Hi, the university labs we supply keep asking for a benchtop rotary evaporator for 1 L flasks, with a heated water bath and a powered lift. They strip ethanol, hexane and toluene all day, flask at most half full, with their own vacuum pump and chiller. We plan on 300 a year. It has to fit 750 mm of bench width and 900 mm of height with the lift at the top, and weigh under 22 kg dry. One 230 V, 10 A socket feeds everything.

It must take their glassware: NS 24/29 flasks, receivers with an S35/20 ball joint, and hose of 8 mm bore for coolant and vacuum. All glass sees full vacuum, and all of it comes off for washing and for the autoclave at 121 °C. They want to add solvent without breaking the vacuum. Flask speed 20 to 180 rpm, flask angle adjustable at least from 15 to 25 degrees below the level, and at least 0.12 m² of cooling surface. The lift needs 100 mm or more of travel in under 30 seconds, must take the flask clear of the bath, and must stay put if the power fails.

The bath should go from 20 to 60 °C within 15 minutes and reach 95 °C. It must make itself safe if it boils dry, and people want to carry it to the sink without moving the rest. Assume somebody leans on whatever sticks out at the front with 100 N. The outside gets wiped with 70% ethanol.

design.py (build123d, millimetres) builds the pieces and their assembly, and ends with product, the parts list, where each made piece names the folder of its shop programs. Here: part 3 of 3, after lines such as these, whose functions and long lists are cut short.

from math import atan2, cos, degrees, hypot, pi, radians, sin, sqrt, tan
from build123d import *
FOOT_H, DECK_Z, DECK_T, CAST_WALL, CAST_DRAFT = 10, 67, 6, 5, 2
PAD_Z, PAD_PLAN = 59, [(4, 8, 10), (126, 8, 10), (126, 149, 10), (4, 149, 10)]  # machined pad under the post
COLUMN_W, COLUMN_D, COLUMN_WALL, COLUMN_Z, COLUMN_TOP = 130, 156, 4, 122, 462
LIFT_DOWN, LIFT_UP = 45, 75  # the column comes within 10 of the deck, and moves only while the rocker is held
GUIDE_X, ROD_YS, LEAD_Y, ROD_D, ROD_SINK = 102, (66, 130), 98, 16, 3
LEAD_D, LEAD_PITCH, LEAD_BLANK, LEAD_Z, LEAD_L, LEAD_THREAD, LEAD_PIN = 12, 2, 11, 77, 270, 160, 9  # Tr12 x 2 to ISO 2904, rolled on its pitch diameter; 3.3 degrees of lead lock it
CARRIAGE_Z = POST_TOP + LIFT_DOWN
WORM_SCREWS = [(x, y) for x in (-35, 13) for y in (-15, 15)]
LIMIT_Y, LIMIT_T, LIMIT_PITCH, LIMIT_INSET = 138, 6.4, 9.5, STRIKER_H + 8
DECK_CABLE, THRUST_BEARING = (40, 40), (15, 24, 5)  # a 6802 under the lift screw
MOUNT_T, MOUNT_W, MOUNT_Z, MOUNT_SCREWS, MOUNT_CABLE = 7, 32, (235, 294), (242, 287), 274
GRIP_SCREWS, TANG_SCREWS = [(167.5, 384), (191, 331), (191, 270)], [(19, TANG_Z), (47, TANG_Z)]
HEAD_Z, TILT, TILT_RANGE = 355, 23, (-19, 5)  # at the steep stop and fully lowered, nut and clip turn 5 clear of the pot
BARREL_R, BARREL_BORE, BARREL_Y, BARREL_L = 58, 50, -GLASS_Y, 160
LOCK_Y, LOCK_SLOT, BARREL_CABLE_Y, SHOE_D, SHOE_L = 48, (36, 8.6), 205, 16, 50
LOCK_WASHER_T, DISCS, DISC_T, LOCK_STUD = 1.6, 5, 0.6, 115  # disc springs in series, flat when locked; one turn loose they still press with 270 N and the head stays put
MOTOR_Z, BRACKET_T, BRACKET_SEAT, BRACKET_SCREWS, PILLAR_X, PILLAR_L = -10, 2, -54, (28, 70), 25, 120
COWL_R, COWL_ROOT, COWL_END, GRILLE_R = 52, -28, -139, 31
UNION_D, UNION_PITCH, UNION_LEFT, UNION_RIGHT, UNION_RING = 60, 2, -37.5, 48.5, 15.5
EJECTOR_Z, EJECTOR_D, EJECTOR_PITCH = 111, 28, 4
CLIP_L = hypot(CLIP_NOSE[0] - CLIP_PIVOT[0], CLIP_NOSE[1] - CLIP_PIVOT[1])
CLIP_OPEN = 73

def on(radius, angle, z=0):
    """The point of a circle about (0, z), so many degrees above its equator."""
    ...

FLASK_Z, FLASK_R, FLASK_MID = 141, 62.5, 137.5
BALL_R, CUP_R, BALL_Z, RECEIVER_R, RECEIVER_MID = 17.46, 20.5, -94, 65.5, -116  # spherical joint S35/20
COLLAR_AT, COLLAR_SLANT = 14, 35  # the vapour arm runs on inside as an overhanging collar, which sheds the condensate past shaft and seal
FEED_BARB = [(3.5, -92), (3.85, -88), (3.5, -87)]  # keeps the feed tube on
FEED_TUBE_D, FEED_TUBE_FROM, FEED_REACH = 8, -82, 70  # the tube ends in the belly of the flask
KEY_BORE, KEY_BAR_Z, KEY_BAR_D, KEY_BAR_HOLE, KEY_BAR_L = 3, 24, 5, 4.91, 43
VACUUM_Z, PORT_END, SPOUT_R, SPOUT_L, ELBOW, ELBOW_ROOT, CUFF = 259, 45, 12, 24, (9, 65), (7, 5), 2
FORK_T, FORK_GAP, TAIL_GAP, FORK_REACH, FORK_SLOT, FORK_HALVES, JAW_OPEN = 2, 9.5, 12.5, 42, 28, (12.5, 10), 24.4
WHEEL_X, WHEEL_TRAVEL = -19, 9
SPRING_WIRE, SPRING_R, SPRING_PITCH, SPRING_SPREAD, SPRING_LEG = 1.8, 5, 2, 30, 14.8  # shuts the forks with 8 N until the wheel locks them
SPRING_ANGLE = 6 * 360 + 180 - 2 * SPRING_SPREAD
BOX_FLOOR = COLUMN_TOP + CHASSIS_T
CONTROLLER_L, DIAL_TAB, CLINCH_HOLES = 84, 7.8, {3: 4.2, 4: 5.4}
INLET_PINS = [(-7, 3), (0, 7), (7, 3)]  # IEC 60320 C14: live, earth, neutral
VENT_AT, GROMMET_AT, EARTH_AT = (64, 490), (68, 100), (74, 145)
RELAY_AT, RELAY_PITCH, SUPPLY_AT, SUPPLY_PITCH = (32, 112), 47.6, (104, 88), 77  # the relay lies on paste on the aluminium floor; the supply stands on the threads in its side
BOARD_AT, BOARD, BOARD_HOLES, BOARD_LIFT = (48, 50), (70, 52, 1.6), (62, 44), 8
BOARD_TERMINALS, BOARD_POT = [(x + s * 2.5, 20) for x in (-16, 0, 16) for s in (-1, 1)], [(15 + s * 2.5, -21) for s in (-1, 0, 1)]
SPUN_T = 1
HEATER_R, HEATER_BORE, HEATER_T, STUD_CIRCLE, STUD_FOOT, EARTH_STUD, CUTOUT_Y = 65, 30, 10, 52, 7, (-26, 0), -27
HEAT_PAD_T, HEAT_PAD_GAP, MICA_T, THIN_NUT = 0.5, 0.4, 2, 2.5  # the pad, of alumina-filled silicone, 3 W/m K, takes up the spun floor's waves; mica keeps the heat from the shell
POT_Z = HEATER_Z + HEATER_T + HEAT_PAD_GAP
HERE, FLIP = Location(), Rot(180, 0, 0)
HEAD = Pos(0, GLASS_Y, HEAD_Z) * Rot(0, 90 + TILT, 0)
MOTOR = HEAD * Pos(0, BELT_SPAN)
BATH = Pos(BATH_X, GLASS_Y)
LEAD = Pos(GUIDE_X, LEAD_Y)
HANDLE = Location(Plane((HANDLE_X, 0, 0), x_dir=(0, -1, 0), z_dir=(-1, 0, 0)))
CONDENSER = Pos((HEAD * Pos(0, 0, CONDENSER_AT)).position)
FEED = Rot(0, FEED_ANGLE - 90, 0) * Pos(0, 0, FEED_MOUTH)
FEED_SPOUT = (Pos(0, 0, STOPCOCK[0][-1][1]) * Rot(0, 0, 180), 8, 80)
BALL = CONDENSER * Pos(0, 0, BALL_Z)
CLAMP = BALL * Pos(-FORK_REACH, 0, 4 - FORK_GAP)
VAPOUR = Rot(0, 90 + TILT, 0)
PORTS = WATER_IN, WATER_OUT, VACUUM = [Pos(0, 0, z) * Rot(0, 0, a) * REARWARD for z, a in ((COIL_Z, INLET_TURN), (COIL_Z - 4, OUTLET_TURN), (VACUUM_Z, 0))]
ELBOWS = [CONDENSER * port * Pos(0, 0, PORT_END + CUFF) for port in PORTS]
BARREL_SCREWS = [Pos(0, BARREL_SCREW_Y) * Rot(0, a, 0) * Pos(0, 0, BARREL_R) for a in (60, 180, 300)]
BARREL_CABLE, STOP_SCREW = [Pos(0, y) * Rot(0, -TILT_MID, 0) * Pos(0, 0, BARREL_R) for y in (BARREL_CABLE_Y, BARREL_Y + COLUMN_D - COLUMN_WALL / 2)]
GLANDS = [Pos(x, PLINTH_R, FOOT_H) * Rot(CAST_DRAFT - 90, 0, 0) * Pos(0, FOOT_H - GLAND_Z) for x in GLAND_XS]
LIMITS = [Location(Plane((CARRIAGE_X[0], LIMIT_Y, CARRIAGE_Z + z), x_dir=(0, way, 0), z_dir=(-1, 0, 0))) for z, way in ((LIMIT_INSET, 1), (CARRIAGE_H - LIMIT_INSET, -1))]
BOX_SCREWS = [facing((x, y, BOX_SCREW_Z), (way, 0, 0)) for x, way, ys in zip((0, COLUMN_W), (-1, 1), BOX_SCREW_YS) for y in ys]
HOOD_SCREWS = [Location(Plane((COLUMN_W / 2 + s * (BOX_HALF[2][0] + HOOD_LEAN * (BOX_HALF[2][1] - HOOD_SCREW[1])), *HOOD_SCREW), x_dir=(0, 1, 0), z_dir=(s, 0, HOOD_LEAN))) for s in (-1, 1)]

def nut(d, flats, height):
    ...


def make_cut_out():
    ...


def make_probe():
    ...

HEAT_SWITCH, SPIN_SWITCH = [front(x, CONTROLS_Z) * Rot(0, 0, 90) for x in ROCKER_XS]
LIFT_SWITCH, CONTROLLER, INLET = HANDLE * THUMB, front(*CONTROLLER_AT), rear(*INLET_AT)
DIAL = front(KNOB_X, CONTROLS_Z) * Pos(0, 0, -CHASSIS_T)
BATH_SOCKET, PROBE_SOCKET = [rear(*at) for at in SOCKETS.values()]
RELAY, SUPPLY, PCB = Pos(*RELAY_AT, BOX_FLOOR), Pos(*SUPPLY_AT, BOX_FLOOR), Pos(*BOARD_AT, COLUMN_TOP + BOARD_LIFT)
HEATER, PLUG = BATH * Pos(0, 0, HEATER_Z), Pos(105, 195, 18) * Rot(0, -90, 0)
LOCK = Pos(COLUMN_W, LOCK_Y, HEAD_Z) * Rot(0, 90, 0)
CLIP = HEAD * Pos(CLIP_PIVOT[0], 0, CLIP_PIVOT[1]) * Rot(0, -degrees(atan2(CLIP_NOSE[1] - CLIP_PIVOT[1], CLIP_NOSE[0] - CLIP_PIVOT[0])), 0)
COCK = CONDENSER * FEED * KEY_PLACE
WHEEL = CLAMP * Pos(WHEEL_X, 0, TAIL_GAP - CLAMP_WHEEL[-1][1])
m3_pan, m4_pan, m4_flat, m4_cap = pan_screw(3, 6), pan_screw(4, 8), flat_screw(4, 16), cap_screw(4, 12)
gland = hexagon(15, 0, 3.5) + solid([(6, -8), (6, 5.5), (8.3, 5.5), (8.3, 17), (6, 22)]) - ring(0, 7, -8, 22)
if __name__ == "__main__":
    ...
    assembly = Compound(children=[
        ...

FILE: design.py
        BATH * Pos(0, 0, POT_Z + SPUN_T) * make_probe(),  # Temperature probe-1
        BATH * Pos(0, 0, POT_Z + SPUN_T + 0.75) * Torus(5, 1),  # Probe O-ring-1
        BATH * Pos(0, 0, POT_Z) * FLIP * nut(8, 13, 4),  # Probe nut-1
        HEATER * Pos(0, CUTOUT_Y) * make_cut_out(),  # Thermal cut-out-1
        *[HEATER * Pos(x, CUTOUT_Y, -0.8) * FLIP * m3_pan for x in (-12, 12)],  # Pan screw
        *[BATH * place * gland for place in GLANDS],  # Gland
    ])

    def at(place, x=0, y=0, z=0):
        return [round(v, 3) for v in (place * Pos(x, y, z)).position]

    def way(place, x=0, y=0, z=1):
        return [round(v, 5) for v in (place * Pos(x, y, z)).position - place.position]

    def some(name, first, last):
        return [f"{name}-{k}" for k in range(first, last + 1)]

    def made(material, finish, *names, **more):
        return {name: {"folder": name.lower().replace(" ", "_"), "material": material, "finish": finish, **more} for name in names}

    def unit(what, material, finish, grams, *threads, **more):
        return {"bought": what, "material": material, "finish": finish, "grams": grams, **({"threads": list(threads)} if threads else {}), **more}

    def thread(male, d, pitch, z0, z1, x=0, y=0):
        return {"male": male, "d": d, "pitch": pitch, "from": [x, y, z0], "to": [x, y, z1]}

    def radial(r0, r1):
        return {"male": False, "d": 4, "pitch": 0.7, "from": [r0, 0, 5], "to": [r1, 0, 5]}

    def joint(name, kind, body, place, axis, limits=None, **more):
        return {"name": name, "type": kind, "on": body, "moves": name, "at": at(place), "axis": way(place, *axis), **({"range": limits} if limits else {}), **more}

    def put(copies, side=None, travel=40, **more):
        return {"put": copies.split(", ") if isinstance(copies, str) else copies, **({"from": side, "travel": travel} if side else {}), **more}

    def wire(colour, *points, d=1.8):
        return {"d": d, "finish": colour + " rubber", "through": [list(p) if isinstance(p[0], str) else ["lift", list(p)] for p in points]}

    def mains(colour, *points):
        return wire(colour, *points, d=2.6)  # 1 mm2

    def terminal(x, y):
        return at(CONTROLLER, x, y, -CONTROLLER_L - 1)

    def mouth(place, d, angle):
        return at(place * Pos(SPOUT_R, 0) * Rot(0, angle, 0), -SPOUT_R, 0, SPOUT_L - 2)

    def act(name, moved, grip, point, hold, by, *curve):
        return {"act": name, "joint": moved, "from": curve[0][0], "to": curve[-1][0], "grip": grip, "at": point, "hold": hold, "by": by, "curve": list(curve), "source": "worked"}

    X, Y, Z = (1, 0, 0), (0, 1, 0), (0, 0, 1)
    UP, DOWN, LEFT, RIGHT, FRONT, REAR = [0, 0, 1], [0, 0, -1], [-1, 0, 0], [1, 0, 0], [0, -1, 0], [0, 1, 0]
    LOWERED, RAISED = -360 * LIFT_DOWN / LEAD_PITCH, 360 * LIFT_UP / LEAD_PITCH
    UNLOCKED = 360 * WHEEL_TRAVEL / 0.7
    FLASKWARD, SEALWARD = way(HEAD), way(HEAD, z=-1)
    WHITE, GLASS, ALUMINIUM, STAINLESS = "#e4e4e0", "borosilicate glass 3.3", "aluminium 6061-T6", "stainless steel 304"
    LIFT_MOTOR, SPIN_MOTOR = "self-locking worm gear motor 24 V 20 W, 200 rpm, 0.35 N m", "DC gear motor 24 V 50 W, planetary, 42 across, 420 rpm, 0.8 N m"
    MICROSWITCH, THUMB_SWITCH = "microswitch with pin plunger, changeover, 20 long, 5 A", "rocker switch 32 x 24, 2-pole, (on)-off-(on), sprung to centre, 10 A"
    MAINS_ROCKER, LOW_ROCKER = "lit rocker switch 21 x 15, cut-out 19.2 x 13, 1-pole, 10 A, 230 V", "lit rocker switch 21 x 15, cut-out 19.2 x 13, 1-pole, 10 A, 24 V"
    PID, POT_100K, KNOB = "PID temperature controller 1/16 DIN, 230 V 5 W, Pt100 input, SSR output", "potentiometer 100k linear, 6 mm flatted shaft, bush M7", "control knob for shaft 6 mm D, 17 x 17, red cap"
    BIG_FOOT, SMALL_FOOT = "rubber foot with stud 19 x 10, M6 x 12", "rubber foot with stud 13 x 10, M4 x 10"

    # Terminals, and the ways of the looms
    LIVE, EARTH, NEUTRAL = [at(INLET, x, y, -29) for x, y in INLET_PINS]
    TAG = [EARTH_AT[0], EARTH_AT[1] - 12, BOX_FLOOR + 4]
    SUPPLY_L, SUPPLY_N, SUPPLY_E, MINUS, PLUS = [at(SUPPLY, 0, 56, z) for z in (85, 75, 65, 45, 35)]
    BOARD_ENDS = [at(PCB, *pad, BOARD[2]) for pad in BOARD_TERMINALS]
    DOWN_COLUMN = [(*GROMMET_AT, BOX_FLOOR + 15), (*GROMMET_AT, COLUMN_TOP - 12)]
    TO_MOTOR = [*DOWN_COLUMN, (66, 108, HEAD_Z + 25), *[("tilt", at(HEAD * BARREL_CABLE, z=z)) for z in (6, -14)],
                *[("tilt", at(MOTOR, *p)) for p in ((5, 32, 35), (34, 22, 5), (33, 13, -22), (24, 13, -45), (24, 13, -105), (14, 10, -119))]]
    TO_HANDLE = [(50, 50, MOUNT_CABLE), *[at(HANDLE, *p) for p in ((-25, MOUNT_CABLE), (-10, MOUNT_CABLE), (20, MOUNT_CABLE), (150, 270), (176, 273), (183.5, 295), (183.5, 333), (176, 350))]]
    TO_BASE = [(*DECK_CABLE, MOUNT_CABLE), *[("frame", p) for p in ((45, 105, 190), (45, 120, 120), (45, 95, 95), (42, 65, 135), (*DECK_CABLE, DECK_Z + 45), (*DECK_CABLE, PAD_Z - 10), (-8, 70, 42))]]
    GLAND_OUT, GLAND_IN = [[at(BATH * place, z=z) for place in GLANDS] for z in (30, -16)]

    product = {
        "name": "Benchtop rotary evaporator, 1 L, motor lift",
        "yearly": 300,
        "pieces": {
            **made("aluminium A356", WHITE + " paint", "Base", "Plinth", "Gear housing"),
            **made("aluminium 6063-T6", WHITE + " paint", "Post", "Column"),
            **made(ALUMINIUM, WHITE + " paint", "Barrel", "Housing cover"),
            **made(ALUMINIUM, "aluminium", "Carriage", "Hub spacer"),
            **made(ALUMINIUM, "black anodised", "Handle mount"),
            **made(ALUMINIUM, "black anodised", "Seal flange", threads=[thread(True, UNION_D, UNION_PITCH, -46, -36)]),
            **made("hardened shaft steel", "ground steel", "Guide rod"),
            **made("steel C45", "steel", "Lift screw", threads=[thread(True, LEAD_D, LEAD_PITCH, LEAD_L - LEAD_THREAD, LEAD_L)]),
            **made("phosphor bronze", "bronze", "Lift nut", threads=[thread(False, LEAD_D, LEAD_PITCH, -5, 20)]),
            **made("free-cutting steel 11SMnPb30", "zinc steel", "Coupling", "Lock shoe"),
            **made("steel DC01", "zinc steel", "Tie plate", "Motor bracket"),
            **made("steel DC01", WHITE + " paint", "Hood"),
            **made("aluminium 5052-H32", WHITE + " paint", "Bath shell", "Plinth floor"),
            **made("aluminium 5052-H32", "#c4c4c6 paint", "Chassis"),
            **made("aluminium 5052-H32", "black paint", "Bath rim"),
            **made(STAINLESS, "black paint", "Pot"),  # the black coat is baked PTFE
            **made(STAINLESS, "stainless steel", "Upper fork", "Lower fork"),
            **made("brass C360", "nickel", "Clamp wheel"),
            **made("stainless steel 303", "stainless steel", "Hub", threads=[thread(True, UNION_D, UNION_PITCH, 50.5, 58)]),
            **made("stainless spring steel 301", "stainless steel", "Flask clip", flexible=True),
            **made("stainless spring steel 301", "stainless steel", "Clamp spring"),
            **made("ABS", WHITE + " plastic", "Handle left", "Handle right", "Motor cover", "Rear cap"),
            **made("bakelite", "black plastic", "Union nut", threads=[thread(False, UNION_D, UNION_PITCH, 0, 15)]),
            **made("bakelite", "black plastic", "Ejector nut", threads=[thread(False, EJECTOR_D, EJECTOR_PITCH, 0, 24)]),
            **made("rubber FKM", "black rubber", "Cushion"),
            **made("silicone", "grey rubber", "Heater pad"),
            **made("PTFE", "white plastic", "Lip seal", flexible=True),
            **made("FR4", "green plastic", "Speed board"),
            **made("PTFE", "white plastic", "Key bar", "Gasket"),
            **made("PTFE", "white plastic", "Stopcock key", threads=[thread(True, 6, 1, -32, -21)]),
            **made("PTFE", "white plastic", "Key nut", threads=[thread(False, 6, 1, 0, 8)]),
            **made(GLASS, "clear", "Vapour shaft", "Flask", "Receiver", "Condenser jacket", "Condenser dome", "Outer coil", "Inner coil", "Return tube", "Coolant fork", "Outlet tube",
                   "Hose elbow", "Feed socket", "Stopcock"),
            **made(GLASS, "clear", "Adapter", threads=[thread(True, EJECTOR_D, EJECTOR_PITCH, 108, 135)]),
            "Foot": unit(BIG_FOOT, "rubber", "black rubber", 3),
            "Foot stud": unit(BIG_FOOT, "steel", "zinc steel", 4.7, thread(True, 6, 1, 0, 12)),
            "Small foot": unit(SMALL_FOOT, "rubber", "black rubber", 1.5),
            "Small foot stud": unit(SMALL_FOOT, "steel", "zinc steel", 1.7, thread(True, 4, 0.7, 0, 10)),
            "Lift motor": unit(LIFT_MOTOR, "zinc alloy", "zinc alloy", 390, *[thread(False, 4, 0.7, 0, -6, x, y) for x, y in WORM_SCREWS]),
            "Lift motor shaft": unit(LIFT_MOTOR, "steel", "steel", 19),
            "Spin motor": unit(SPIN_MOTOR, "steel", "zinc steel", 630, *[thread(False, 4, 0.7, 0, -8, *on(16, a)) for a in range(45, 360, 90)]),
            "Spin motor shaft": unit(SPIN_MOTOR, "steel", "steel", 16),
            "Ball bush": unit("linear ball bush 16 x 28 x 37, standard, 774 N", "bearing steel", "ground steel", 70),
            "Spring pin": unit("slotted spring pin ISO 8752 3 x 20", "spring steel", "blackened steel", 0.7),
            "Limit switch": unit(MICROSWITCH, "pbt", "black plastic", 1.6),
            "Limit plunger": unit(MICROSWITCH, "pbt", "red plastic", 0.02),

            "Lift switch": unit(THUMB_SWITCH, "pa66", "black plastic", 10),
            "Lift rocker": unit(THUMB_SWITCH, "pa66", "black plastic", 3),
            "Heating switch": unit(MAINS_ROCKER, "pa66", "black plastic", 3.2),
            "Heating rocker": unit(MAINS_ROCKER, "pc", "red, lit", 1),
            "Rotation switch": unit(LOW_ROCKER, "pa66", "black plastic", 3.2),
            "Rotation rocker": unit(LOW_ROCKER, "pc", "red, lit", 1),
            "Lock knob": unit("fluted clamping knob 40, M8x115 steel stud", "steel", "black plastic", 70, thread(True, 8, 1.25, -LOCK_STUD, -75)),
            "Disc spring": unit("disc spring DIN 2093 B, 16 x 8.2 x 0.6, 410 N", "spring steel", "blackened steel", 0.7, flexible=True),
            "Cradle liner": unit("clip-on nylon edging strip for 4 mm panel, cut 46 long", "nylon", "white plastic", 0.5, flexible=True),
            "Circlip": unit("shaft circlip DIN 471 30 x 1.5, groove 28.6 x 1.6", "spring steel", "blackened steel", 3.2, flexible=True),
            "Hub pulley": unit("toothed pulley 48-3M-9, bore 30 F7", "aluminium", "aluminium", 40, radial(15, 19)),
            "Motor pulley": unit("toothed pulley 24-3M-9, bore 8, one flange", "aluminium", "aluminium", 15, radial(4, 9)),  # its open end slides into the belt
            "Belt": unit("timing belt round-tooth 3 mm, 9 wide, endless, 480 long, 160 teeth", "rubber", "black rubber", 9.5, flexible=True),
            "Pillar": unit("hexagon standoff male-female M3 x 120", "brass", "nickel", 26, thread(True, 3, 0.5, 0, -6), thread(False, 3, 0.5, PILLAR_L, PILLAR_L - 9)),
            "Coil ring": unit("garter spring ring 40 x 8, wire 0.7", "stainless spring steel", "stainless steel", 14, flexible=True),
            "Seal garter": unit("garter spring ring 22 x 2.4, wire 0.3", "stainless spring steel", "stainless steel", 1, flexible=True),
            "Feed tube": unit("PTFE hose 8 x 7", "PTFE", "clear", 9, flexible=True),
            "Drip disc": unit("PTFE washer 7.9 x 14 x 2", "PTFE", "white plastic", 0.5),
            "Clamp sleeve": unit("round spacer M3 x 15, bore 3.2, outside 7, nylon", "nylon", "white plastic", 0.5),  # the arbor of the spring
            "Key washer": unit("PTFE washer 6.4 x 14 x 3", "PTFE", "white plastic", 0.8),
            "Controller": unit(PID, "abs", "#b4b4b0 plastic", 120),
            "Controller display": unit(PID, "acrylic", "black plastic", 1),
            "Potentiometer": unit(POT_100K, "zinc steel", "zinc steel", 6.5, thread(True, 7, 0.75, 1, 7)),
            "Potentiometer shaft": unit(POT_100K, "aluminium", "aluminium", 1.6),
            "Potentiometer nut": unit("panel nut M7 x 0.75", "brass", "nickel", 0.8, thread(False, 7, 0.75, 0, 2.5)),
            "Speed knob": unit(KNOB, "abs", "black plastic", 3),
            "Speed knob cap": unit(KNOB, "abs", "#e8303a plastic", 0.3),
            "Mains inlet": unit("mains inlet C14 with fuse 10 A, snap-in", "pa6", "black plastic", 17),
            **{name: entry for lead, d, pins in (("Bath", 20, "3 pins, 250 V, 10 A"), ("Probe", 12, "2 pins, 5 A")) for name, entry in (
                (f"{lead} socket", unit(f"round panel socket {d} mm, {pins}", "zinc alloy", "nickel", d, thread(True, d, 1, 0, -8), thread(True, d, 1, 2, 8))),
                (f"{lead} socket nut", unit(f"panel nut M{d} x 1", "brass", "nickel", d / 8, thread(False, d, 1, 0, 3))),
                (f"{lead} plug", unit(f"round cable plug {d} mm with cord grip, {pins}", "zinc alloy", "nickel", d, thread(False, d, 1, 2, 8))))},
            "Relay": unit("solid state relay 230 V 25 A, DC control", "potted plastic", "white plastic", 103),
            "Power supply": unit("enclosed power supply 230 V to 24 V, 100 W", "aluminium", "aluminium", 340, *[thread(False, 3, 0.5, 0, 5, 0, s * SUPPLY_PITCH / 2) for s in (-1, 1)]),
            "Earth tag": unit("crimp ring terminal M4, 2.5 to 4 mm2", "copper", "tin", 1),
            "Socket earth tag": unit("earthing tag washer M20", "brass", "nickel", 1.2),
            "Bath earth tag": unit("bare ring terminal M5, 0.5 to 1.5 mm2", "copper", "nickel", 1),
            **{name: unit(f"toothed lock washer DIN 6798 A, M{d}, stainless", STAINLESS, "stainless steel", d**3 / 500) for name, d in (("Hood washer", 3), ("Earth washer", 4), ("Bath washer", 5))},
            "Flange O-ring": unit("O-ring 44 x 1.8, FKM 60 Shore A", "rubber FKM", "black rubber", 0.7),
            "Shell O-ring": unit("O-ring 118 x 3, silicone 50 Shore A", "silicone", "red rubber", 3.2),
            "Probe O-ring": unit("O-ring 8 x 2, FKM 70 Shore A", "rubber FKM", "black rubber", 0.2),
            "Mica washer": unit("mica washer 5.3 x 15 x 2", "mica", "grey plastic", 0.7),
            "Grommet": unit("open grommet 16 x 12", "rubber", "black rubber", 1.2),
            "Cable bush": unit("snap-in cable bush for hole 10, wall 8", "nylon", "black plastic", 0.3),
            "Long cable bush": unit("snap-in cable bush for hole 10, wall 12", "nylon", "black plastic", 0.4),
            "Mains connector": unit("cord connector C13, 10 A, moulded on", "pvc", "black plastic", 30),
            "Mains plug": unit("earthed mains plug 16 A, moulded on", "pvc", "black plastic", 45),
            "Weld stud": unit("weld stud M5 x 30, ISO 13918 PT, stainless A2", STAINLESS, "stainless steel", 4.5, thread(True, 5, 0.8, 1, 30)),
            "Clamp stud": unit("weld stud M4 x 16, ISO 13918 PT, stainless A2", STAINLESS, "stainless steel", 1.5, thread(True, 4, 0.7, 1, 16)),
            "Heater": unit("cast-in heating plate 230 V 1300 W, 130 x 10", "aluminium", "aluminium", 360, *[thread(False, 3, 0.5, 0, 7, x, CUTOUT_Y) for x in (-12, 12)]),
            "Temperature probe": unit("screw-in Pt100 immersion temperature sensor M8 x 1, sheath 4 x 25", "stainless steel", "stainless steel", 12, thread(True, 8, 1, 0, -10)),
            "Thermal cut-out": unit("ceramic bimetal disc thermostat, thermal cut-out 180 C, opens when hot, manual reset, 10 A", "ceramic", "black plastic", 6),
            **{name: {"bought": what, "finish": "zinc steel"} for name, what in (("Countersunk screw", "ISO10642 M4x16"), ("Grille screw", "ISO10642 M3x16"))},
            **{name: {"bought": what} for name, what in {  # the screws of both drives are set with thread locker
                "Post screw": "ISO4762 M5x20", "Rod screw": "ISO7380 M8x20", "Cap screw": "ISO4762 M4x12", "Set screw": "ISO4026 M4x6", "Hub set screw": "ISO4026 M4x4",
                "Switch screw": "ISO7045 M2x12", "Heater nut": "ISO4035 M5", "Probe nut": "ISO4035 M8x1", "Mount screw": "ISO10642 M5x12", "Handle screw": "TAPPING 2.9x22",
                "Cover screw": "ISO7045 M4x12", "Motor screw": "ISO7045 M4x8", "Box screw": "ISO7045 M3x8", "Pan screw": "ISO7045 M3x6",
                "Earth screw": "ISO7045 M4x8", "Relay screw": "ISO7045 M4x8", "Stop screw": "ISO4762 M6x6", "Striker": "ISO4017 M5x12", "Striker nut": "ISO4032 M5", "Pillar nut": "ISO4032 M3",
                "Lock washer": "ISO7089 M8", "Keeper nut": "ISO7040 M8", "Bath nut": "ISO4032 M5", "Standoff": "STANDOFF M3x8", "Clinch nut": "CLINCH M3", "Large clinch nut": "CLINCH M4",
                "Clamp rivet": "RIVET 3x25", "Key O-ring": "ORING 6x3", "Gland": "GLAND M12", "Lift bearing inner": "BEARING 6802", "Lift bearing outer": "BEARING 6802",
                "Hub bearing inner": "BEARING 6006", "Hub bearing outer": "BEARING 6006"}.items()},
        },
        "bodies": {
            "frame": ["Base-1", "Plinth-1"],  # the bath stands free on its own feet and slides out of the recess
            "lift drive": ["Lift motor shaft-1", "Lift bearing inner-1", "Coupling-1", "Set screw-1", "Lift screw-1", "Spring pin-1"],
            "lift": ["Carriage-1", *some("Ball bush", 1, 4), "Lift nut-1", *some("Cap screw", 5, 6), *some("Limit switch", 1, 2), *some("Switch screw", 1, 4), "Column-1",
                     *some("Countersunk screw", 1, 4), "Handle mount-1", *some("Mount screw", 1, 2), "Long cable bush-1", "Handle left-1", "Handle right-1", *some("Handle screw", 1, 5), "Lift switch-1",
                     *some("Cradle liner", 1, 4), *some("Disc spring", 1, DISCS), "Socket earth tag-1",
                     "Lock washer-1", "Lock shoe-1", "Chassis-1", *some("Box screw", 1, 4), "Hood-1", *some("Pan screw", 1, 8), "Controller-1", "Controller display-1",
                     *some("Clinch nut", 1, 6), *some("Large clinch nut", 1, 3), *some("Hood washer", 1, 2), *some("Relay screw", 1, 2), "Earth washer-1",
                     "Heating switch-1", "Rotation switch-1", "Potentiometer-1", "Potentiometer nut-1", "Mains inlet-1", "Mains connector-1", "Bath socket-1", "Bath socket nut-1", "Bath plug-1",
                     "Probe socket-1", "Probe socket nut-1", "Probe plug-1", "Relay-1", "Power supply-1", *some("Standoff", 1, 4), "Speed board-1", "Earth tag-1", "Earth screw-1", "Grommet-1"],
            "lower limit": ["Limit plunger-1"], "upper limit": ["Limit plunger-2"], "lock": ["Lock knob-1", "Keeper nut-1"],
            "lift rocker": ["Lift rocker-1"], "heating rocker": ["Heating rocker-1"], "rotation rocker": ["Rotation rocker-1"],
            "speed": ["Potentiometer shaft-1", "Speed knob-1", "Speed knob cap-1"],
            "tilt": ["Barrel-1", "Gear housing-1", *some("Countersunk screw", 5, 10), "Rear cap-1", "Housing cover-1", *some("Cover screw", 1, 2), "Seal flange-1",
                     *some("Hub bearing outer", 1, 2), "Belt-1", "Motor bracket-1", "Spin motor-1", *some("Motor screw", 1, 8), *some("Pillar", 1, 2), "Motor cover-1",
                     *some("Grille screw", 1, 2), "Lip seal-1", "Seal garter-1", "Cushion-2", "Union nut-1", "Coil ring-1", "Condenser jacket-1", "Condenser dome-1", "Outer coil-1", "Inner coil-1",
                     "Return tube-1", "Coolant fork-1", "Outlet tube-1", *some("Hose elbow", 1, 3), "Feed socket-1", "Stop screw-1", "Cable bush-2", *some("Pillar nut", 1, 2)],
            "stopcock": ["Stopcock-1", "Feed tube-1", "Drip disc-1"],
            "motor": ["Spin motor shaft-1", "Motor pulley-1", "Set screw-2"],
            "rotation": ["Hub-1", *some("Hub bearing inner", 1, 2), "Hub spacer-1", "Circlip-1", "Hub pulley-1", "Hub set screw-1", "Union nut-2", "Coil ring-2",
                         "Cushion-1", "Gasket-1", "Flange O-ring-1", "Vapour shaft-1", "Adapter-1"],
            "ejector": ["Ejector nut-1"], "clip": ["Flask clip-1"], "flask": ["Flask-1"], "receiver": ["Receiver-1"],
            "key": ["Stopcock key-1", "Key bar-1", "Key washer-1", "Key O-ring-1", "Key nut-1"],  # the nut sets the key's friction by hand
            "clamp": ["Upper fork-1", "Clamp rivet-1", "Clamp spring-1", "Clamp sleeve-1"], "jaw": ["Lower fork-1", "Clamp stud-1"], "wheel": ["Clamp wheel-1"],
        },
        "joins": [
            ["Lift bearing outer-1", "Base-1", "press"], ["Lift bearing inner-1", "Coupling-1", "press"], ["Spring pin-1", "Coupling-1", "press"], ["Spring pin-1", "Lift screw-1", "press"],
            *[[bush, "Carriage-1", "glue"] for bush in some("Ball bush", 1, 4)],  # retaining compound
            *[[race, "Gear housing-1", "press"] for race in some("Hub bearing outer", 1, 2)], *[[race, "Hub-1", "press"] for race in some("Hub bearing inner", 1, 2)],
            *[[part, "Chassis-1", "press"] for part in some("Standoff", 1, 4) + some("Clinch nut", 1, 6) + some("Large clinch nut", 1, 3)],  # the sheet flows into their undercuts
            *[[part, "Chassis-1", "snap"] for part in ("Controller-1", "Heating switch-1", "Rotation switch-1", "Mains inlet-1", "Grommet-1")],
            ["Controller display-1", "Controller-1", "glue"],  # one bought unit
            ["Rear cap-1", "Barrel-1", "snap"], ["Circlip-1", "Hub-1", "snap"], ["Speed knob-1", "Potentiometer shaft-1", "press"],
            ["Cable bush-1", "Base-1", "snap"], ["Cable bush-2", "Barrel-1", "snap"], ["Long cable bush-1", "Handle mount-1", "snap"],
            ["Mains connector-1", "Mains inlet-1", "press"],  # its spring contacts hold it, and a hand pulls it out
            ["Bath rim-1", "Pot-1", "glue"],  # a bead of silicone, which keeps spills out of the shell
            *[[part, "Condenser jacket-1", "weld"] for part in ("Coolant fork-1", "Outlet tube-1", "Condenser dome-1", "Feed socket-1", *some("Hose elbow", 1, 3))],  # fused in the flame
            *[[coil, part, "weld"] for coil in ("Outer coil-1", "Inner coil-1") for part in ("Return tube-1", "Coolant fork-1")], ["Outlet tube-1", "Return tube-1", "weld"],
            ["Drip disc-1", "Feed tube-1", "press"], ["Seal garter-1", "Lip seal-1", "clamp"], *[[liner, "Column-1", "clamp"] for liner in some("Cradle liner", 1, 4)],
            ["Feed tube-1", "Stopcock-1", "press"], ["Key bar-1", "Stopcock key-1", "press"],  # over a barb, and on a knurl
            *[[stud, "Pot-1", "weld"] for stud in some("Weld stud", 1, 7)], ["Clamp stud-1", "Lower fork-1", "weld"],  # capacitor discharge
        ],
        "joints": [
            joint("lift drive", "hinge", "frame", LEAD * Pos(0, 0, DECK_Z), (0, 0, -1), [LOWERED, RAISED], holds_by=["Lift motor shaft-1", "Lift motor-1"]),
            joint("lift", "slide", "frame", Pos(GUIDE_X, ROD_YS[0], CARRIAGE_Z), Z, [-LIFT_DOWN, LIFT_UP]),
            joint("lower limit", "slide", "lift", LIMITS[0] * Pos(0, 8, LIMIT_T / 2), (0, -1, 0), [0, 1]),
            joint("upper limit", "slide", "lift", LIMITS[1] * Pos(0, 8, LIMIT_T / 2), (0, -1, 0), [0, 1]),
            joint("lift rocker", "hinge", "lift", LIFT_SWITCH * Pos(0, 0, 1), Y, [-10, 10]),
            joint("heating rocker", "hinge", "lift", HEAT_SWITCH * Pos(0, 0, 1), Y, [0, 20]),
            joint("rotation rocker", "hinge", "lift", SPIN_SWITCH * Pos(0, 0, 1), Y, [0, 20]),
            joint("speed", "hinge", "lift", DIAL, (0, 0, -1), [0, 300]),
            joint("lock", "screw", "lift", LOCK, Z, [0, 360], pitch=1.25),
            joint("tilt", "hinge", "lift", HEAD * Pos(0, BARREL_Y + LOCK_Y), Y, list(TILT_RANGE), after={"lock": 360}, holds_by=["Lock shoe-1", "Barrel-1"]),
            joint("motor", "hinge", "tilt", MOTOR, Z),
            joint("rotation", "hinge", "tilt", HEAD, Z),
            joint("ejector", "screw", "rotation", HEAD * Pos(0, 0, EJECTOR_Z), Z, [0, 720], pitch=EJECTOR_PITCH, after={"lift drive": RAISED, "clip": CLIP_OPEN}),  # turned back it tightens the clip, and with no flask it screws right off
            joint("clip", "hinge", "ejector", CLIP, (0, -1, 0), [0, CLIP_OPEN], holds_by=["Flask clip-1", "Flask-1"]),
            joint("flask", "slide", "rotation", HEAD * Pos(0, 0, FLASK_Z), Z, [0, FEED_REACH + 5], comes_out=True, after={"lift drive": RAISED, "clip": CLIP_OPEN}, holds_by=["Flask clip-1", "Flask-1"]),
            joint("stopcock", "slide", "tilt", CONDENSER * FEED, Z, [0, 30], loose=True),  # sticks in its ground joint, and draws right out with its feed tube
            joint("key", "hinge", "stopcock", COCK, Z, holds_by=["Key washer-1", "Stopcock-1"]),
            joint("clamp", "slide", "tilt", CLAMP, (-1, 0, 0), [0, 50], comes_out=True, after={"wheel": UNLOCKED, "jaw": JAW_OPEN}, holds_by=["Upper fork-1", "Condenser jacket-1"]),
            joint("jaw", "hinge", "clamp", CLAMP, Y, [0, JAW_OPEN], after={"wheel": UNLOCKED}),
            joint("wheel", "screw", "jaw", WHEEL, (0, 0, -1), [0, UNLOCKED], pitch=0.7),
            joint("receiver", "slide", "tilt", BALL, (0, 0, -1), [0, 50], loose=True, after={"wheel": UNLOCKED, "jaw": JAW_OPEN, "clamp": 50}),
        ],
        "stops": [
            {"joint": "lift", "at": -LIFT_DOWN, "between": ["Carriage-1", "Post-1"]}, {"joint": "lift", "at": LIFT_UP, "between": ["Carriage-1", "Tie plate-1"]},
            *[{"joint": "tilt", "at": end, "between": ["Stop screw-1", "Column-1"]} for end in TILT_RANGE], {"joint": "lock", "at": 360, "between": ["Keeper nut-1", "Lock shoe-1"]},
            {"joint": "wheel", "at": UNLOCKED, "between": ["Clamp wheel-1", "Clamp stud-1"]}, {"joint": "jaw", "at": JAW_OPEN, "between": ["Clamp wheel-1", "Upper fork-1"]},
            {"joint": "lock", "at": 0, "between": ["Lock knob-1", f"Disc spring-{DISCS}"]}, {"joint": "wheel", "at": 0, "between": ["Clamp wheel-1", "Upper fork-1"]},
            {"joint": "flask", "at": 0, "between": ["Flask-1", "Adapter-1"]}, {"joint": "receiver", "at": 0, "between": ["Receiver-1", "Condenser jacket-1"]},
            {"joint": "stopcock", "at": 0, "between": ["Stopcock-1", "Feed socket-1"]},
        ],
        "couples": [
            {"follows": "lift", "drive": "lift drive", "ratio": LEAD_PITCH / 360, "between": ["Lift nut-1", "Lift screw-1"]},
            {"follows": "rotation", "drive": "motor", "between": ["Hub pulley-1", "Motor pulley-1"], "belt": "Belt-1"},
        ],
        "followers": [{"joint": "lower limit", "between": ["Limit plunger-1", "Striker-1"], "toward": -1}, {"joint": "upper limit", "between": ["Limit plunger-2", "Striker-2"], "toward": -1},
                      {"joint": "flask", "between": ["Flask-1", "Ejector nut-1"], "pushed": True}],
        "bends": [["Flask clip-1", "Flask-1"], ["Lip seal-1", "Vapour shaft-1"]],
        "springs": [{"copy": "Clamp spring-1", "from": ["jaw", at(SPRING, SPRING_R, -SPRING_LEG)], "to": ["clamp", at(SPRING * Rot(0, 0, SPRING_ANGLE), SPRING_R, SPRING_LEG, SPRING_PITCH * SPRING_ANGLE / 360)]}],
        "cables": [
            # Mains: fuse, heating rocker, relay, bath socket; the 24 V supply is always on
            wire("black", ("lift", at(INLET, 0, 5, 46), REAR), (60, 250, 500), *[("frame", p) for p in ((40, 235, 250), (25, 205, 60))], ("frame", at(PLUG, z=52), RIGHT), d=7),
            mains("brown", LIVE, (70, 100, 512), (26, 25, 505), at(HEAT_SWITCH, -7, 0, -19)),
            mains("brown", at(HEAT_SWITCH, 0, 0, -19), (20, 40, 505), (18, 120, 500), at(RELAY, -12.7, 23, 23)),
            mains("brown", at(HEAT_SWITCH, 0, 0, -19), (12, 40, 510), (14, 84, 522), terminal(-18, -14)),
            mains("blue", at(HEAT_SWITCH, 7, 0, -19), (10, 40, 515), (11, 84, 532), terminal(-18, -7)),
            mains("blue", NEUTRAL, (45, 105, 540), terminal(-18, -7)),
            mains("brown", at(RELAY, 12.7, 23, 23), (40, 140, 530), at(BATH_SOCKET, -4, -3, -12)),
            mains("blue", NEUTRAL, (40, 128, 548), at(BATH_SOCKET, 4, -3, -12)),
            mains("brown", LIVE, (80, 134, 548), (90, 143, 548), SUPPLY_L),
            mains("blue", NEUTRAL, (72, 130, 538), (88, 143, 538), SUPPLY_N),
            mains("green", EARTH, (66, 126, 540), (72, 128, 490), TAG),
            mains("green", TAG, (80, 140, 520), SUPPLY_E),
            mains("green", TAG, (60, 130, 505), (30, 138, 545), at(BATH_SOCKET, 0, 4, -12)),
            mains("green", TAG, (62, 128, 510), (36, 134, 568), at(BATH_SOCKET, 0, 17.7, -8)),
            # Controller to relay and probe socket
            *[wire(colour, terminal(18, y), (55, 86, 520), at(RELAY, x, -23, 23), d=1.2) for colour, x, y in (("red", -12.7, -14), ("black", 12.7, -7))],
            *[wire("white", terminal(18, y), (40, 110, 530), at(PROBE_SOCKET, x, 0, -12), d=1.2) for x, y in ((-2, 7), (2, 14))],
            # Speed board: supply, rocker, motor, potentiometer
            *[wire(colour, pole, (80, 140, 500), (62, 90, 497), (end[0], end[1] + 6, 490), end) for colour, pole, end in zip(("black", "red"), (MINUS, PLUS), BOARD_ENDS)],
            *[wire(colour, at(SPIN_SWITCH, x, 0, -19), (56, 30, 500), (end[0], end[1] + 12, 497), (end[0], end[1] + 6, 490), end) for colour, x, end in (("red", -7, BOARD_ENDS[2]), ("red", 0, BOARD_ENDS[3]), ("black", 7, BOARD_ENDS[0]))],
            *[wire(colour, end, (end[0], 80, 488), *TO_MOTOR, ("tilt", at(MOTOR, 0, y, MOTOR_Z - 114))) for colour, end, y in zip(("red", "black"), BOARD_ENDS[4:], (-15, 15))],
            *[wire("yellow", at(DIAL, x, -15, -3), (82, 14, 480), at(PCB, *pad, 12), at(PCB, *pad, BOARD[2]), d=1.2) for x, pad in zip((-5, 0, 5), BOARD_POT)],
            # Lift: each limit switch feeds one direction of the reversing rocker; tripped, it shorts the motor, which then stops within 0.2
            *[wire(colour, pole, (78, 138, 495), *DOWN_COLUMN, (64, 110, 340), (66, 126, 295), at(place, x, -9, 3)) for place in LIMITS for colour, pole, x in (("red", PLUS, 8), ("black", MINUS, 0.8))],
            *[wire("red", at(place, -8, -9, 3), (62, 125, 288), *TO_HANDLE, at(LIFT_SWITCH, x, y, -19)) for place, x, y in zip(LIMITS, (-7, 7), (-5, 5))],
            wire("black", MINUS, (78, 138, 503), *DOWN_COLUMN, (64, 80, 320), *TO_HANDLE, at(LIFT_SWITCH, -7, 5, -19)),
            wire("black", at(LIFT_SWITCH, -7, 5, -19), at(LIFT_SWITCH, 0, 0, -23), at(LIFT_SWITCH, 7, -5, -19)),
            *[wire(colour, at(LIFT_SWITCH, 0, y / 2, -19), *TO_HANDLE[:0:-1], *TO_BASE, ("frame", at(LEAD, -99, y, PAD_Z - 16.5))) for colour, y in (("red", -10), ("black", 10))],
            # Bath lead and probe lead, behind the column
            wire("black", ("lift", at(BATH_SOCKET, z=32), REAR), (45, 262, 480), *[("frame", p) for p in ((95, 250, 230), (130, 215, 50), (225, 125, 25), GLAND_OUT[0], GLAND_IN[0])], d=6.5),
            wire("black", ("lift", at(PROBE_SOCKET, z=32), REAR), (35, 285, 420), *[("frame", p) for p in ((85, 280, 200), (140, 240, 40), (255, 135, 25), GLAND_OUT[1], GLAND_IN[1], at(BATH, 4, 8, 45), at(BATH, 0, 0, POT_Z - 9))], d=4),
            mains("brown", *[("frame", p) for p in (GLAND_IN[0], at(BATH, 14, 0, 42), at(HEATER, 5, CUTOUT_Y, -22))]),
            mains("brown", *[("frame", p) for p in (at(HEATER, -5, CUTOUT_Y, -22), at(BATH, -14, 0, 48), at(HEATER, -12, 28, -14))]),
            mains("blue", *[("frame", p) for p in (GLAND_IN[0], at(BATH, 14, 45, 45), at(HEATER, 12, 28, -14))]),
            mains("green", *[("frame", p) for p in (GLAND_IN[0], at(BATH, -22, 36, 42), at(HEATER, EARTH_STUD[0], 12, -THIN_NUT - 4))]),
        ],
        "order": [
            put("Base-1"), *[put(f"Foot-{k}, Foot stud-{k}", DOWN) for k in (1, 2, 3)], put("Small foot-1, Small foot stud-1", DOWN),
            put("Lift bearing outer-1, Lift bearing inner-1", UP), put("Lift motor-1, Lift motor shaft-1", DOWN, 80), put(some("Cap screw", 1, 4), UP), put("Cable bush-1", UP),
            {"group": "screw", "steps": [put("Coupling-1"), put("Lift screw-1", UP), put("Spring pin-1", FRONT)]}, put("@screw", UP), put("Set screw-1", RIGHT),
            put(some("Guide rod", 1, 2), UP), put(some("Rod screw", 1, 2), DOWN, 80), put("Post-1", UP, 340), put(some("Post screw", 1, 4), DOWN, 80),
            {"group": "carriage", "steps": [put("Carriage-1"), put(some("Ball bush", 1, 2), DOWN), put(some("Ball bush", 3, 4), UP), put("Lift nut-1", DOWN), put(some("Cap screw", 5, 6), DOWN),
                                            *[put(f"Limit switch-{k}, Limit plunger-{k}", LEFT) for k in (1, 2)], put(some("Switch screw", 1, 4), LEFT)]},
            *[{"group": f"striker {k}", "steps": [put(f"Striker-{k}"), put(f"Striker nut-{k}", side)]} for k, side in ((1, DOWN), (2, UP))],
            put("@striker 1", UP), put("@carriage", UP, 170), put("Tie plate-1", UP), put(some("Rod screw", 3, 4), UP), put("@striker 2", DOWN, 20),  # the carriage is wound down the screw
            put("Column-1", UP, 300), put(some("Countersunk screw", 1, 4), RIGHT),
            put("Handle mount-1", FRONT), put(some("Mount screw", 1, 2), FRONT, 70), put("Long cable bush-1", REAR, 20), put("Handle right-1", RIGHT),
            put("Lift switch-1, Lift rocker-1", LEFT), put("Handle left-1", LEFT), put(some("Handle screw", 1, 5), LEFT),
            {"group": "drive", "steps": [put("Motor bracket-1"), put(some("Pillar", 1, 2), SEALWARD, 60), put(some("Pillar nut", 1, 2), FLASKWARD), put("Spin motor-1, Spin motor shaft-1", SEALWARD, 150),
                                         put(some("Motor screw", 1, 4), FLASKWARD), put("Motor pulley-1", FLASKWARD), put("Set screw-2", way(HEAD, *X))]},
            {"group": "head", "steps": [
                put("Gear housing-1"), put("Hub bearing outer-2, Hub bearing inner-2", SEALWARD, 80), put("Hub-1", FLASKWARD, 90), put("Hub spacer-1", SEALWARD, 70),
                put("Hub pulley-1", SEALWARD, 60), put("Hub set screw-1", REAR, 110),
                put("Belt-1", in_place="threaded"),  # the endless belt is looped over the hub with its pulley, and the motor's pulley is hooked in later
                put("Hub bearing outer-1, Hub bearing inner-1", SEALWARD), put("Circlip-1", SEALWARD),
                put("Housing cover-1", SEALWARD), put(some("Cover screw", 1, 2), SEALWARD), put("Seal flange-1", SEALWARD), put(some("Countersunk screw", 8, 10), SEALWARD),
                put("Barrel-1", REAR), put("Stop screw-1, Cable bush-2", way(HEAD * STOP_SCREW)), *[put(f"Countersunk screw-{k}", way(HEAD * place)) for k, place in enumerate(BARREL_SCREWS, 5)]]},
            *[put(f"Cradle liner-{k}", [-1, 0, (-1) ** k], 15) for k in (1, 2, 3, 4)], {"put": ["@head"], "path": [[-70, 0, 0], [0, 0, 130]]},
            # The lock is fitted while the barrel is still empty and a hand goes in
            {"put": ["Lock shoe-1"], "path": [[-5, 0, 0], [0, 150, 0]]}, *[put(part, RIGHT) for part in ("Lock washer-1", *some("Disc spring", 1, DISCS))], put("Lock knob-1", RIGHT, 125),
            {"put": ["Keeper nut-1"], "path": [[-45, 0, 0], [0, 130, 0]]},
            put("@drive", SEALWARD, 90), put(some("Motor screw", 5, 8), SEALWARD), put("Motor cover-1", SEALWARD, 120), put(some("Grille screw", 1, 2), SEALWARD), put("Rear cap-1", REAR),
            {"group": "box", "steps": [
                put("Chassis-1"), put(some("Standoff", 1, 4) + some("Large clinch nut", 1, 3), DOWN),
                *[put(f"Clinch nut-{k}", way(place, z=-1), 15) for k, place in enumerate(BOX_SCREWS + HOOD_SCREWS, 1)],
                put("Grommet-1", UP), put("Speed board-1", UP, 130), put(some("Pan screw", 5, 8), UP), put("Relay-1", UP, 130),
                put(some("Relay screw", 1, 2), UP), put("Earth tag-1", UP), put("Earth washer-1", UP), put("Earth screw-1", UP), put("Potentiometer-1, Potentiometer shaft-1", REAR, 25), put("Potentiometer nut-1", FRONT),
                put("Speed knob-1, Speed knob cap-1", FRONT), put("Bath socket-1, Probe socket-1", REAR), put("Socket earth tag-1", FRONT, 20), put("Bath socket nut-1, Probe socket nut-1", FRONT, 20),
                put("Power supply-1", UP, 130), put(some("Pan screw", 3, 4), DOWN), put("Mains inlet-1", REAR), put("Controller-1, Controller display-1", FRONT, 90),
                put("Heating switch-1, Heating rocker-1", FRONT), put("Rotation switch-1, Rotation rocker-1", FRONT), put("Hood-1", REAR, 190),
                *[put(f"{name}-{k}", way(place)) for k, place in enumerate(HOOD_SCREWS, 1) for name in ("Hood washer", "Pan screw")]]},
            put("@box", UP), put(some("Box screw", 1, 2), LEFT), put(some("Box screw", 3, 4), RIGHT), put("Bath plug-1, Probe plug-1, Mains connector-1, Mains plug-1", REAR),
            put("Cushion-1", FLASKWARD), put("Vapour shaft-1", FLASKWARD, 180), put("Gasket-1", FLASKWARD), put("Flange O-ring-1", FLASKWARD),
            {"group": "seal", "steps": [put("Lip seal-1"), put("Cushion-2", FLASKWARD), put("Seal garter-1", in_place="opened")]}, put("@seal", SEALWARD, 90),
            {"group": "coils", "steps": [put("Return tube-1"), put("Inner coil-1", DOWN, 250), put("Outer coil-1", DOWN, 250), put("Coolant fork-1", DOWN), put("Outlet tube-1", way(WATER_OUT))]},
            {"group": "condenser", "steps": [put("Condenser jacket-1"), put("@coils", UP, 260), put("Condenser dome-1", UP), *[put(f"Hose elbow-{k}", way(port)) for k, port in enumerate(PORTS, 1)],
                                             put("Feed socket-1", way(FEED)), put("Union nut-1", FLASKWARD), put("Coil ring-1", in_place="opened")]},  # the ring is stretched over the flange
            put("@condenser", SEALWARD, 90),
            put("Receiver-1", DOWN),
            {"group": "spring", "steps": [put("Clamp spring-1"), put("Clamp sleeve-1", FRONT)]},
            {"group": "clamp", "steps": [put("Lower fork-1"), put("Clamp stud-1", UP), put("Clamp wheel-1", UP), put("@spring", UP), put("Upper fork-1", UP), put("Clamp rivet-1", FRONT)]},
            put("@clamp", LEFT, 50),
            {"group": "pot", "steps": [put("Pot-1"), put(some("Weld stud", 1, 7), DOWN), put("Probe O-ring-1", UP, 150), put("Temperature probe-1", UP, 160), put("Probe nut-1", DOWN),
                                       put("Heater pad-1", DOWN), put("Heater-1", DOWN), put(some("Heater nut", 1, 7), DOWN), put("Bath earth tag-1", DOWN), put("Bath washer-7", DOWN), put("Bath nut-7", DOWN),
                                       put("Bath rim-1", DOWN, 180), put(some("Mica washer", 1, 6), DOWN), put("Thermal cut-out-1", DOWN), put(some("Pan screw", 9, 10), DOWN)]},
            {"group": "bath", "steps": [put("Plinth-1"), put(some("Gland", 1, 2), way(GLANDS[0])), put("Shell O-ring-1", UP), put("Bath shell-1", UP), put("@pot", UP, 180), put(some("Bath washer", 1, 6), DOWN, 70),
                                        put(some("Bath nut", 1, 6), DOWN, 70), put("Plinth floor-1", DOWN), put("Earth washer-2", DOWN), put("Earth screw-2", DOWN),
                                        *[put(f"Foot-{k}, Foot stud-{k}", DOWN) for k in (4, 5, 6, 7)]]},
            put("@bath", RIGHT, 120),
            {"group": "flask", "steps": [put("Adapter-1"), put("Coil ring-2", FLASKWARD, 120), put("Union nut-2", FLASKWARD, 130), put("Ejector nut-1", FLASKWARD, 70),
                                         put("Flask clip-1", in_place="opened"), put("Flask-1", FLASKWARD)]},
            {"put": ["@flask"], "path": [way(HEAD, z=13), way(HEAD, -150, 0, 0)]},
            {"group": "stopcock", "steps": [put("Stopcock-1"), put("Stopcock key-1", way(COCK), 60), put("Key bar-1", way(COCK, *X)), put("Key washer-1", way(COCK, z=-1)),
                                            put("Key O-ring-1", way(COCK, z=-1)), put("Key nut-1", way(COCK, z=-1))]},
            # The tube, with its disc, is warmed onto its barb first and goes in through the socket ahead of the stopcock
            {"put": ["Drip disc-1"], "path": [way(VAPOUR, z=-COLLAR_AT), way(FEED, z=130)]}, put("Feed tube-1", in_place="threaded"), put("@stopcock", way(FEED), 100),
        ],
        "show": [
            {"move": {"heating rocker": 20, "key": 90, "lift rocker": -10}, "seconds": 0.5},
            {"light": True, "seconds": 0.2},
            {"move": {"lift drive": LOWERED}, "seconds": 1.2},
            {"move": {"lift rocker": 0, "rotation rocker": 20, "speed": 180}, "seconds": 0.5},
            {"move": {"motor": 2160}, "seconds": 2.5, "steady": True},
            {"move": {"rotation rocker": 0, "lift rocker": 10}, "seconds": 0.3},
            {"move": {"lift drive": RAISED}, "seconds": 1.8},
        ],
        "fills": [{"in": "Pot-1", "of": "water", "litres": 4.2}, {"in": "Flask-1", "of": "water", "litres": 0.5}, {"in": "Receiver-1", "of": "water", "litres": 0.5}],
        "spec": {
            # The 1 bar acts from outside, and 121 C is for the glass in the autoclave; the mass is without water
            "volts": 230, "watts": 1400, "rpm": 210, "bar": 1, "grams": 18600, "size": [647, None, None], "range_c": [5, 121], "hot": {"Heater-1": 160},
            "mates": [["Adapter-1", "NS 24/29 cone"], ["Flask-1", "NS 24/29 socket"], ["Stopcock-1", "NS 19/26 cone"], ["Feed socket-1", "NS 19/26 socket"]],
            "wetted": [f"{name}-1" for name in ("Flask", "Adapter", "Gasket", "Flange O-ring", "Vapour shaft", "Lip seal", "Condenser jacket", "Condenser dome", "Outer coil", "Inner coil", "Return tube",
                                                "Coolant fork", "Outlet tube", "Receiver", "Feed socket", "Stopcock", "Stopcock key", "Feed tube", "Drip disc")] + ["Hose elbow-3"],
            "meets": ["water", "ethanol", "autoclave"],
            "flows": [
                {"of": "air", "in": at(HEAD, z=FLASK_Z + FLASK_MID), "out": mouth(ELBOWS[2], *ELBOW), "bore": 4},
                {"of": "water", "bar": 1, "in": mouth(ELBOWS[0], *ELBOW), "out": mouth(ELBOWS[1], *ELBOW), "bore": 5},
                {"of": "ethanol", "in": mouth(CONDENSER * FEED * FEED_SPOUT[0], *FEED_SPOUT[1:]), "out": at(CONDENSER * FEED, z=FEED_BARB[1][1]), "open": {"key": 0}, "shut": {"key": 90}, "bore": 2.5},
            ],
            "work": [{"drive": "lift drive", "by": "motor", "out": "lift", "travel": LIFT_DOWN + LIFT_UP, "newtons": 20, "rated": 350},
                     {"drive": "motor", "by": "motor", "out": "rotation", "travel": 180, "newtons": 400, "rated": 800}],
            "loads": [{"on": "Flask-1", "newtons": 10, "way": DOWN, "at": at(HEAD, z=FLASK_Z + FLASK_MID)}, {"on": "Receiver-1", "newtons": 10, "way": DOWN, "at": at(BALL, z=RECEIVER_MID)},
                      {"on": "Handle left-1", "newtons": 100, "way": DOWN, "at": at(HANDLE, *GRIP_SCREWS[1])}],
            "acts": [  # forces that come from grease, a hand's tightening or the inside of a switch are estimates
                act("ground joint", "flask", "Flask-1", at(HEAD, 0, -14, FLASK_Z + 15), "Adapter-1", [["Flask-1", "Adapter-1"], "grease"], [0, 12], [1, 2], [FEED_REACH + 5, 1]),
                act("swing the flask clip aside", "clip", "Flask clip-1", at(CLIP, CLIP_L), "Flask-1", [["Flask clip-1", "Flask-1"]], [0, 0], [2, 12], [10, 0.2], [CLIP_OPEN, 0.2]),
                act("push the flask off its cone", "ejector", "Ejector nut-1", at(HEAD, 0, -21, EJECTOR_Z + 9), "Union nut-2", ["grease"], [0, 10], [540, 10], [560, 120], [580, 10], [720, 10]),
                act("loosen the tilt lock", "lock", "Lock knob-1", at(LOCK, 0, 20, 14), "Column-1", [["Lock shoe-1", "Barrel-1"]], [0, 1500], [40, 800], [360, 430]),
                act("tilt the head", "tilt", "Motor cover-1", at(MOTOR, -COWL_R + 2, 0, COWL_END + 15), "Column-1", [["Barrel-1", "Cradle liner-1"], ["Lock shoe-1", "Barrel-1"]], [0, 55], [TILT_RANGE[0], 55]),
                act("key press", "lift rocker", "Lift rocker-1", at(LIFT_SWITCH, 11, 0, 5), "Handle left-1", ["the switch's own spring"], [0, 1], [6, 4], [10, 5]),
                act("key press", "heating rocker", "Heating rocker-1", at(HEAT_SWITCH, 6, 0, 5), "Base-1", ["the switch's own spring"], [0, 0], [8, 4], [12, -1], [20, 0]),
                act("set the speed", "speed", "Speed knob-1", at(DIAL, 8, 0, 18), "Base-1", ["grease"], [0, 10], [300, 10]),
                act("shut the stopcock", "key", "Key bar-1", at(COCK, 18, 0, KEY_BAR_Z), "Stopcock-1", [["Stopcock key-1", "Stopcock-1"]], [0, 60], [5, 45], [90, 45]),
                act("unlock the receiver clamp", "wheel", "Clamp wheel-1", at(WHEEL, 0, -6.5, 2), "Upper fork-1", [["Clamp wheel-1", "Upper fork-1"]], [0, 40], [30, 2], [UNLOCKED, 2]),
                act("spring clamp", "jaw", "Lower fork-1", at(CLAMP, -25, 0, -TAIL_GAP - FORK_T), "Upper fork-1", ["Clamp spring-1"], [0, 13], [JAW_OPEN, 21]),
                act("take the receiver off", "receiver", "Receiver-1", at(BALL, 0, -12.5, -32), "Condenser jacket-1", ["grease"], [0, 4], [1, -2.7], [50, -2.7]),
            ],
        },
    }
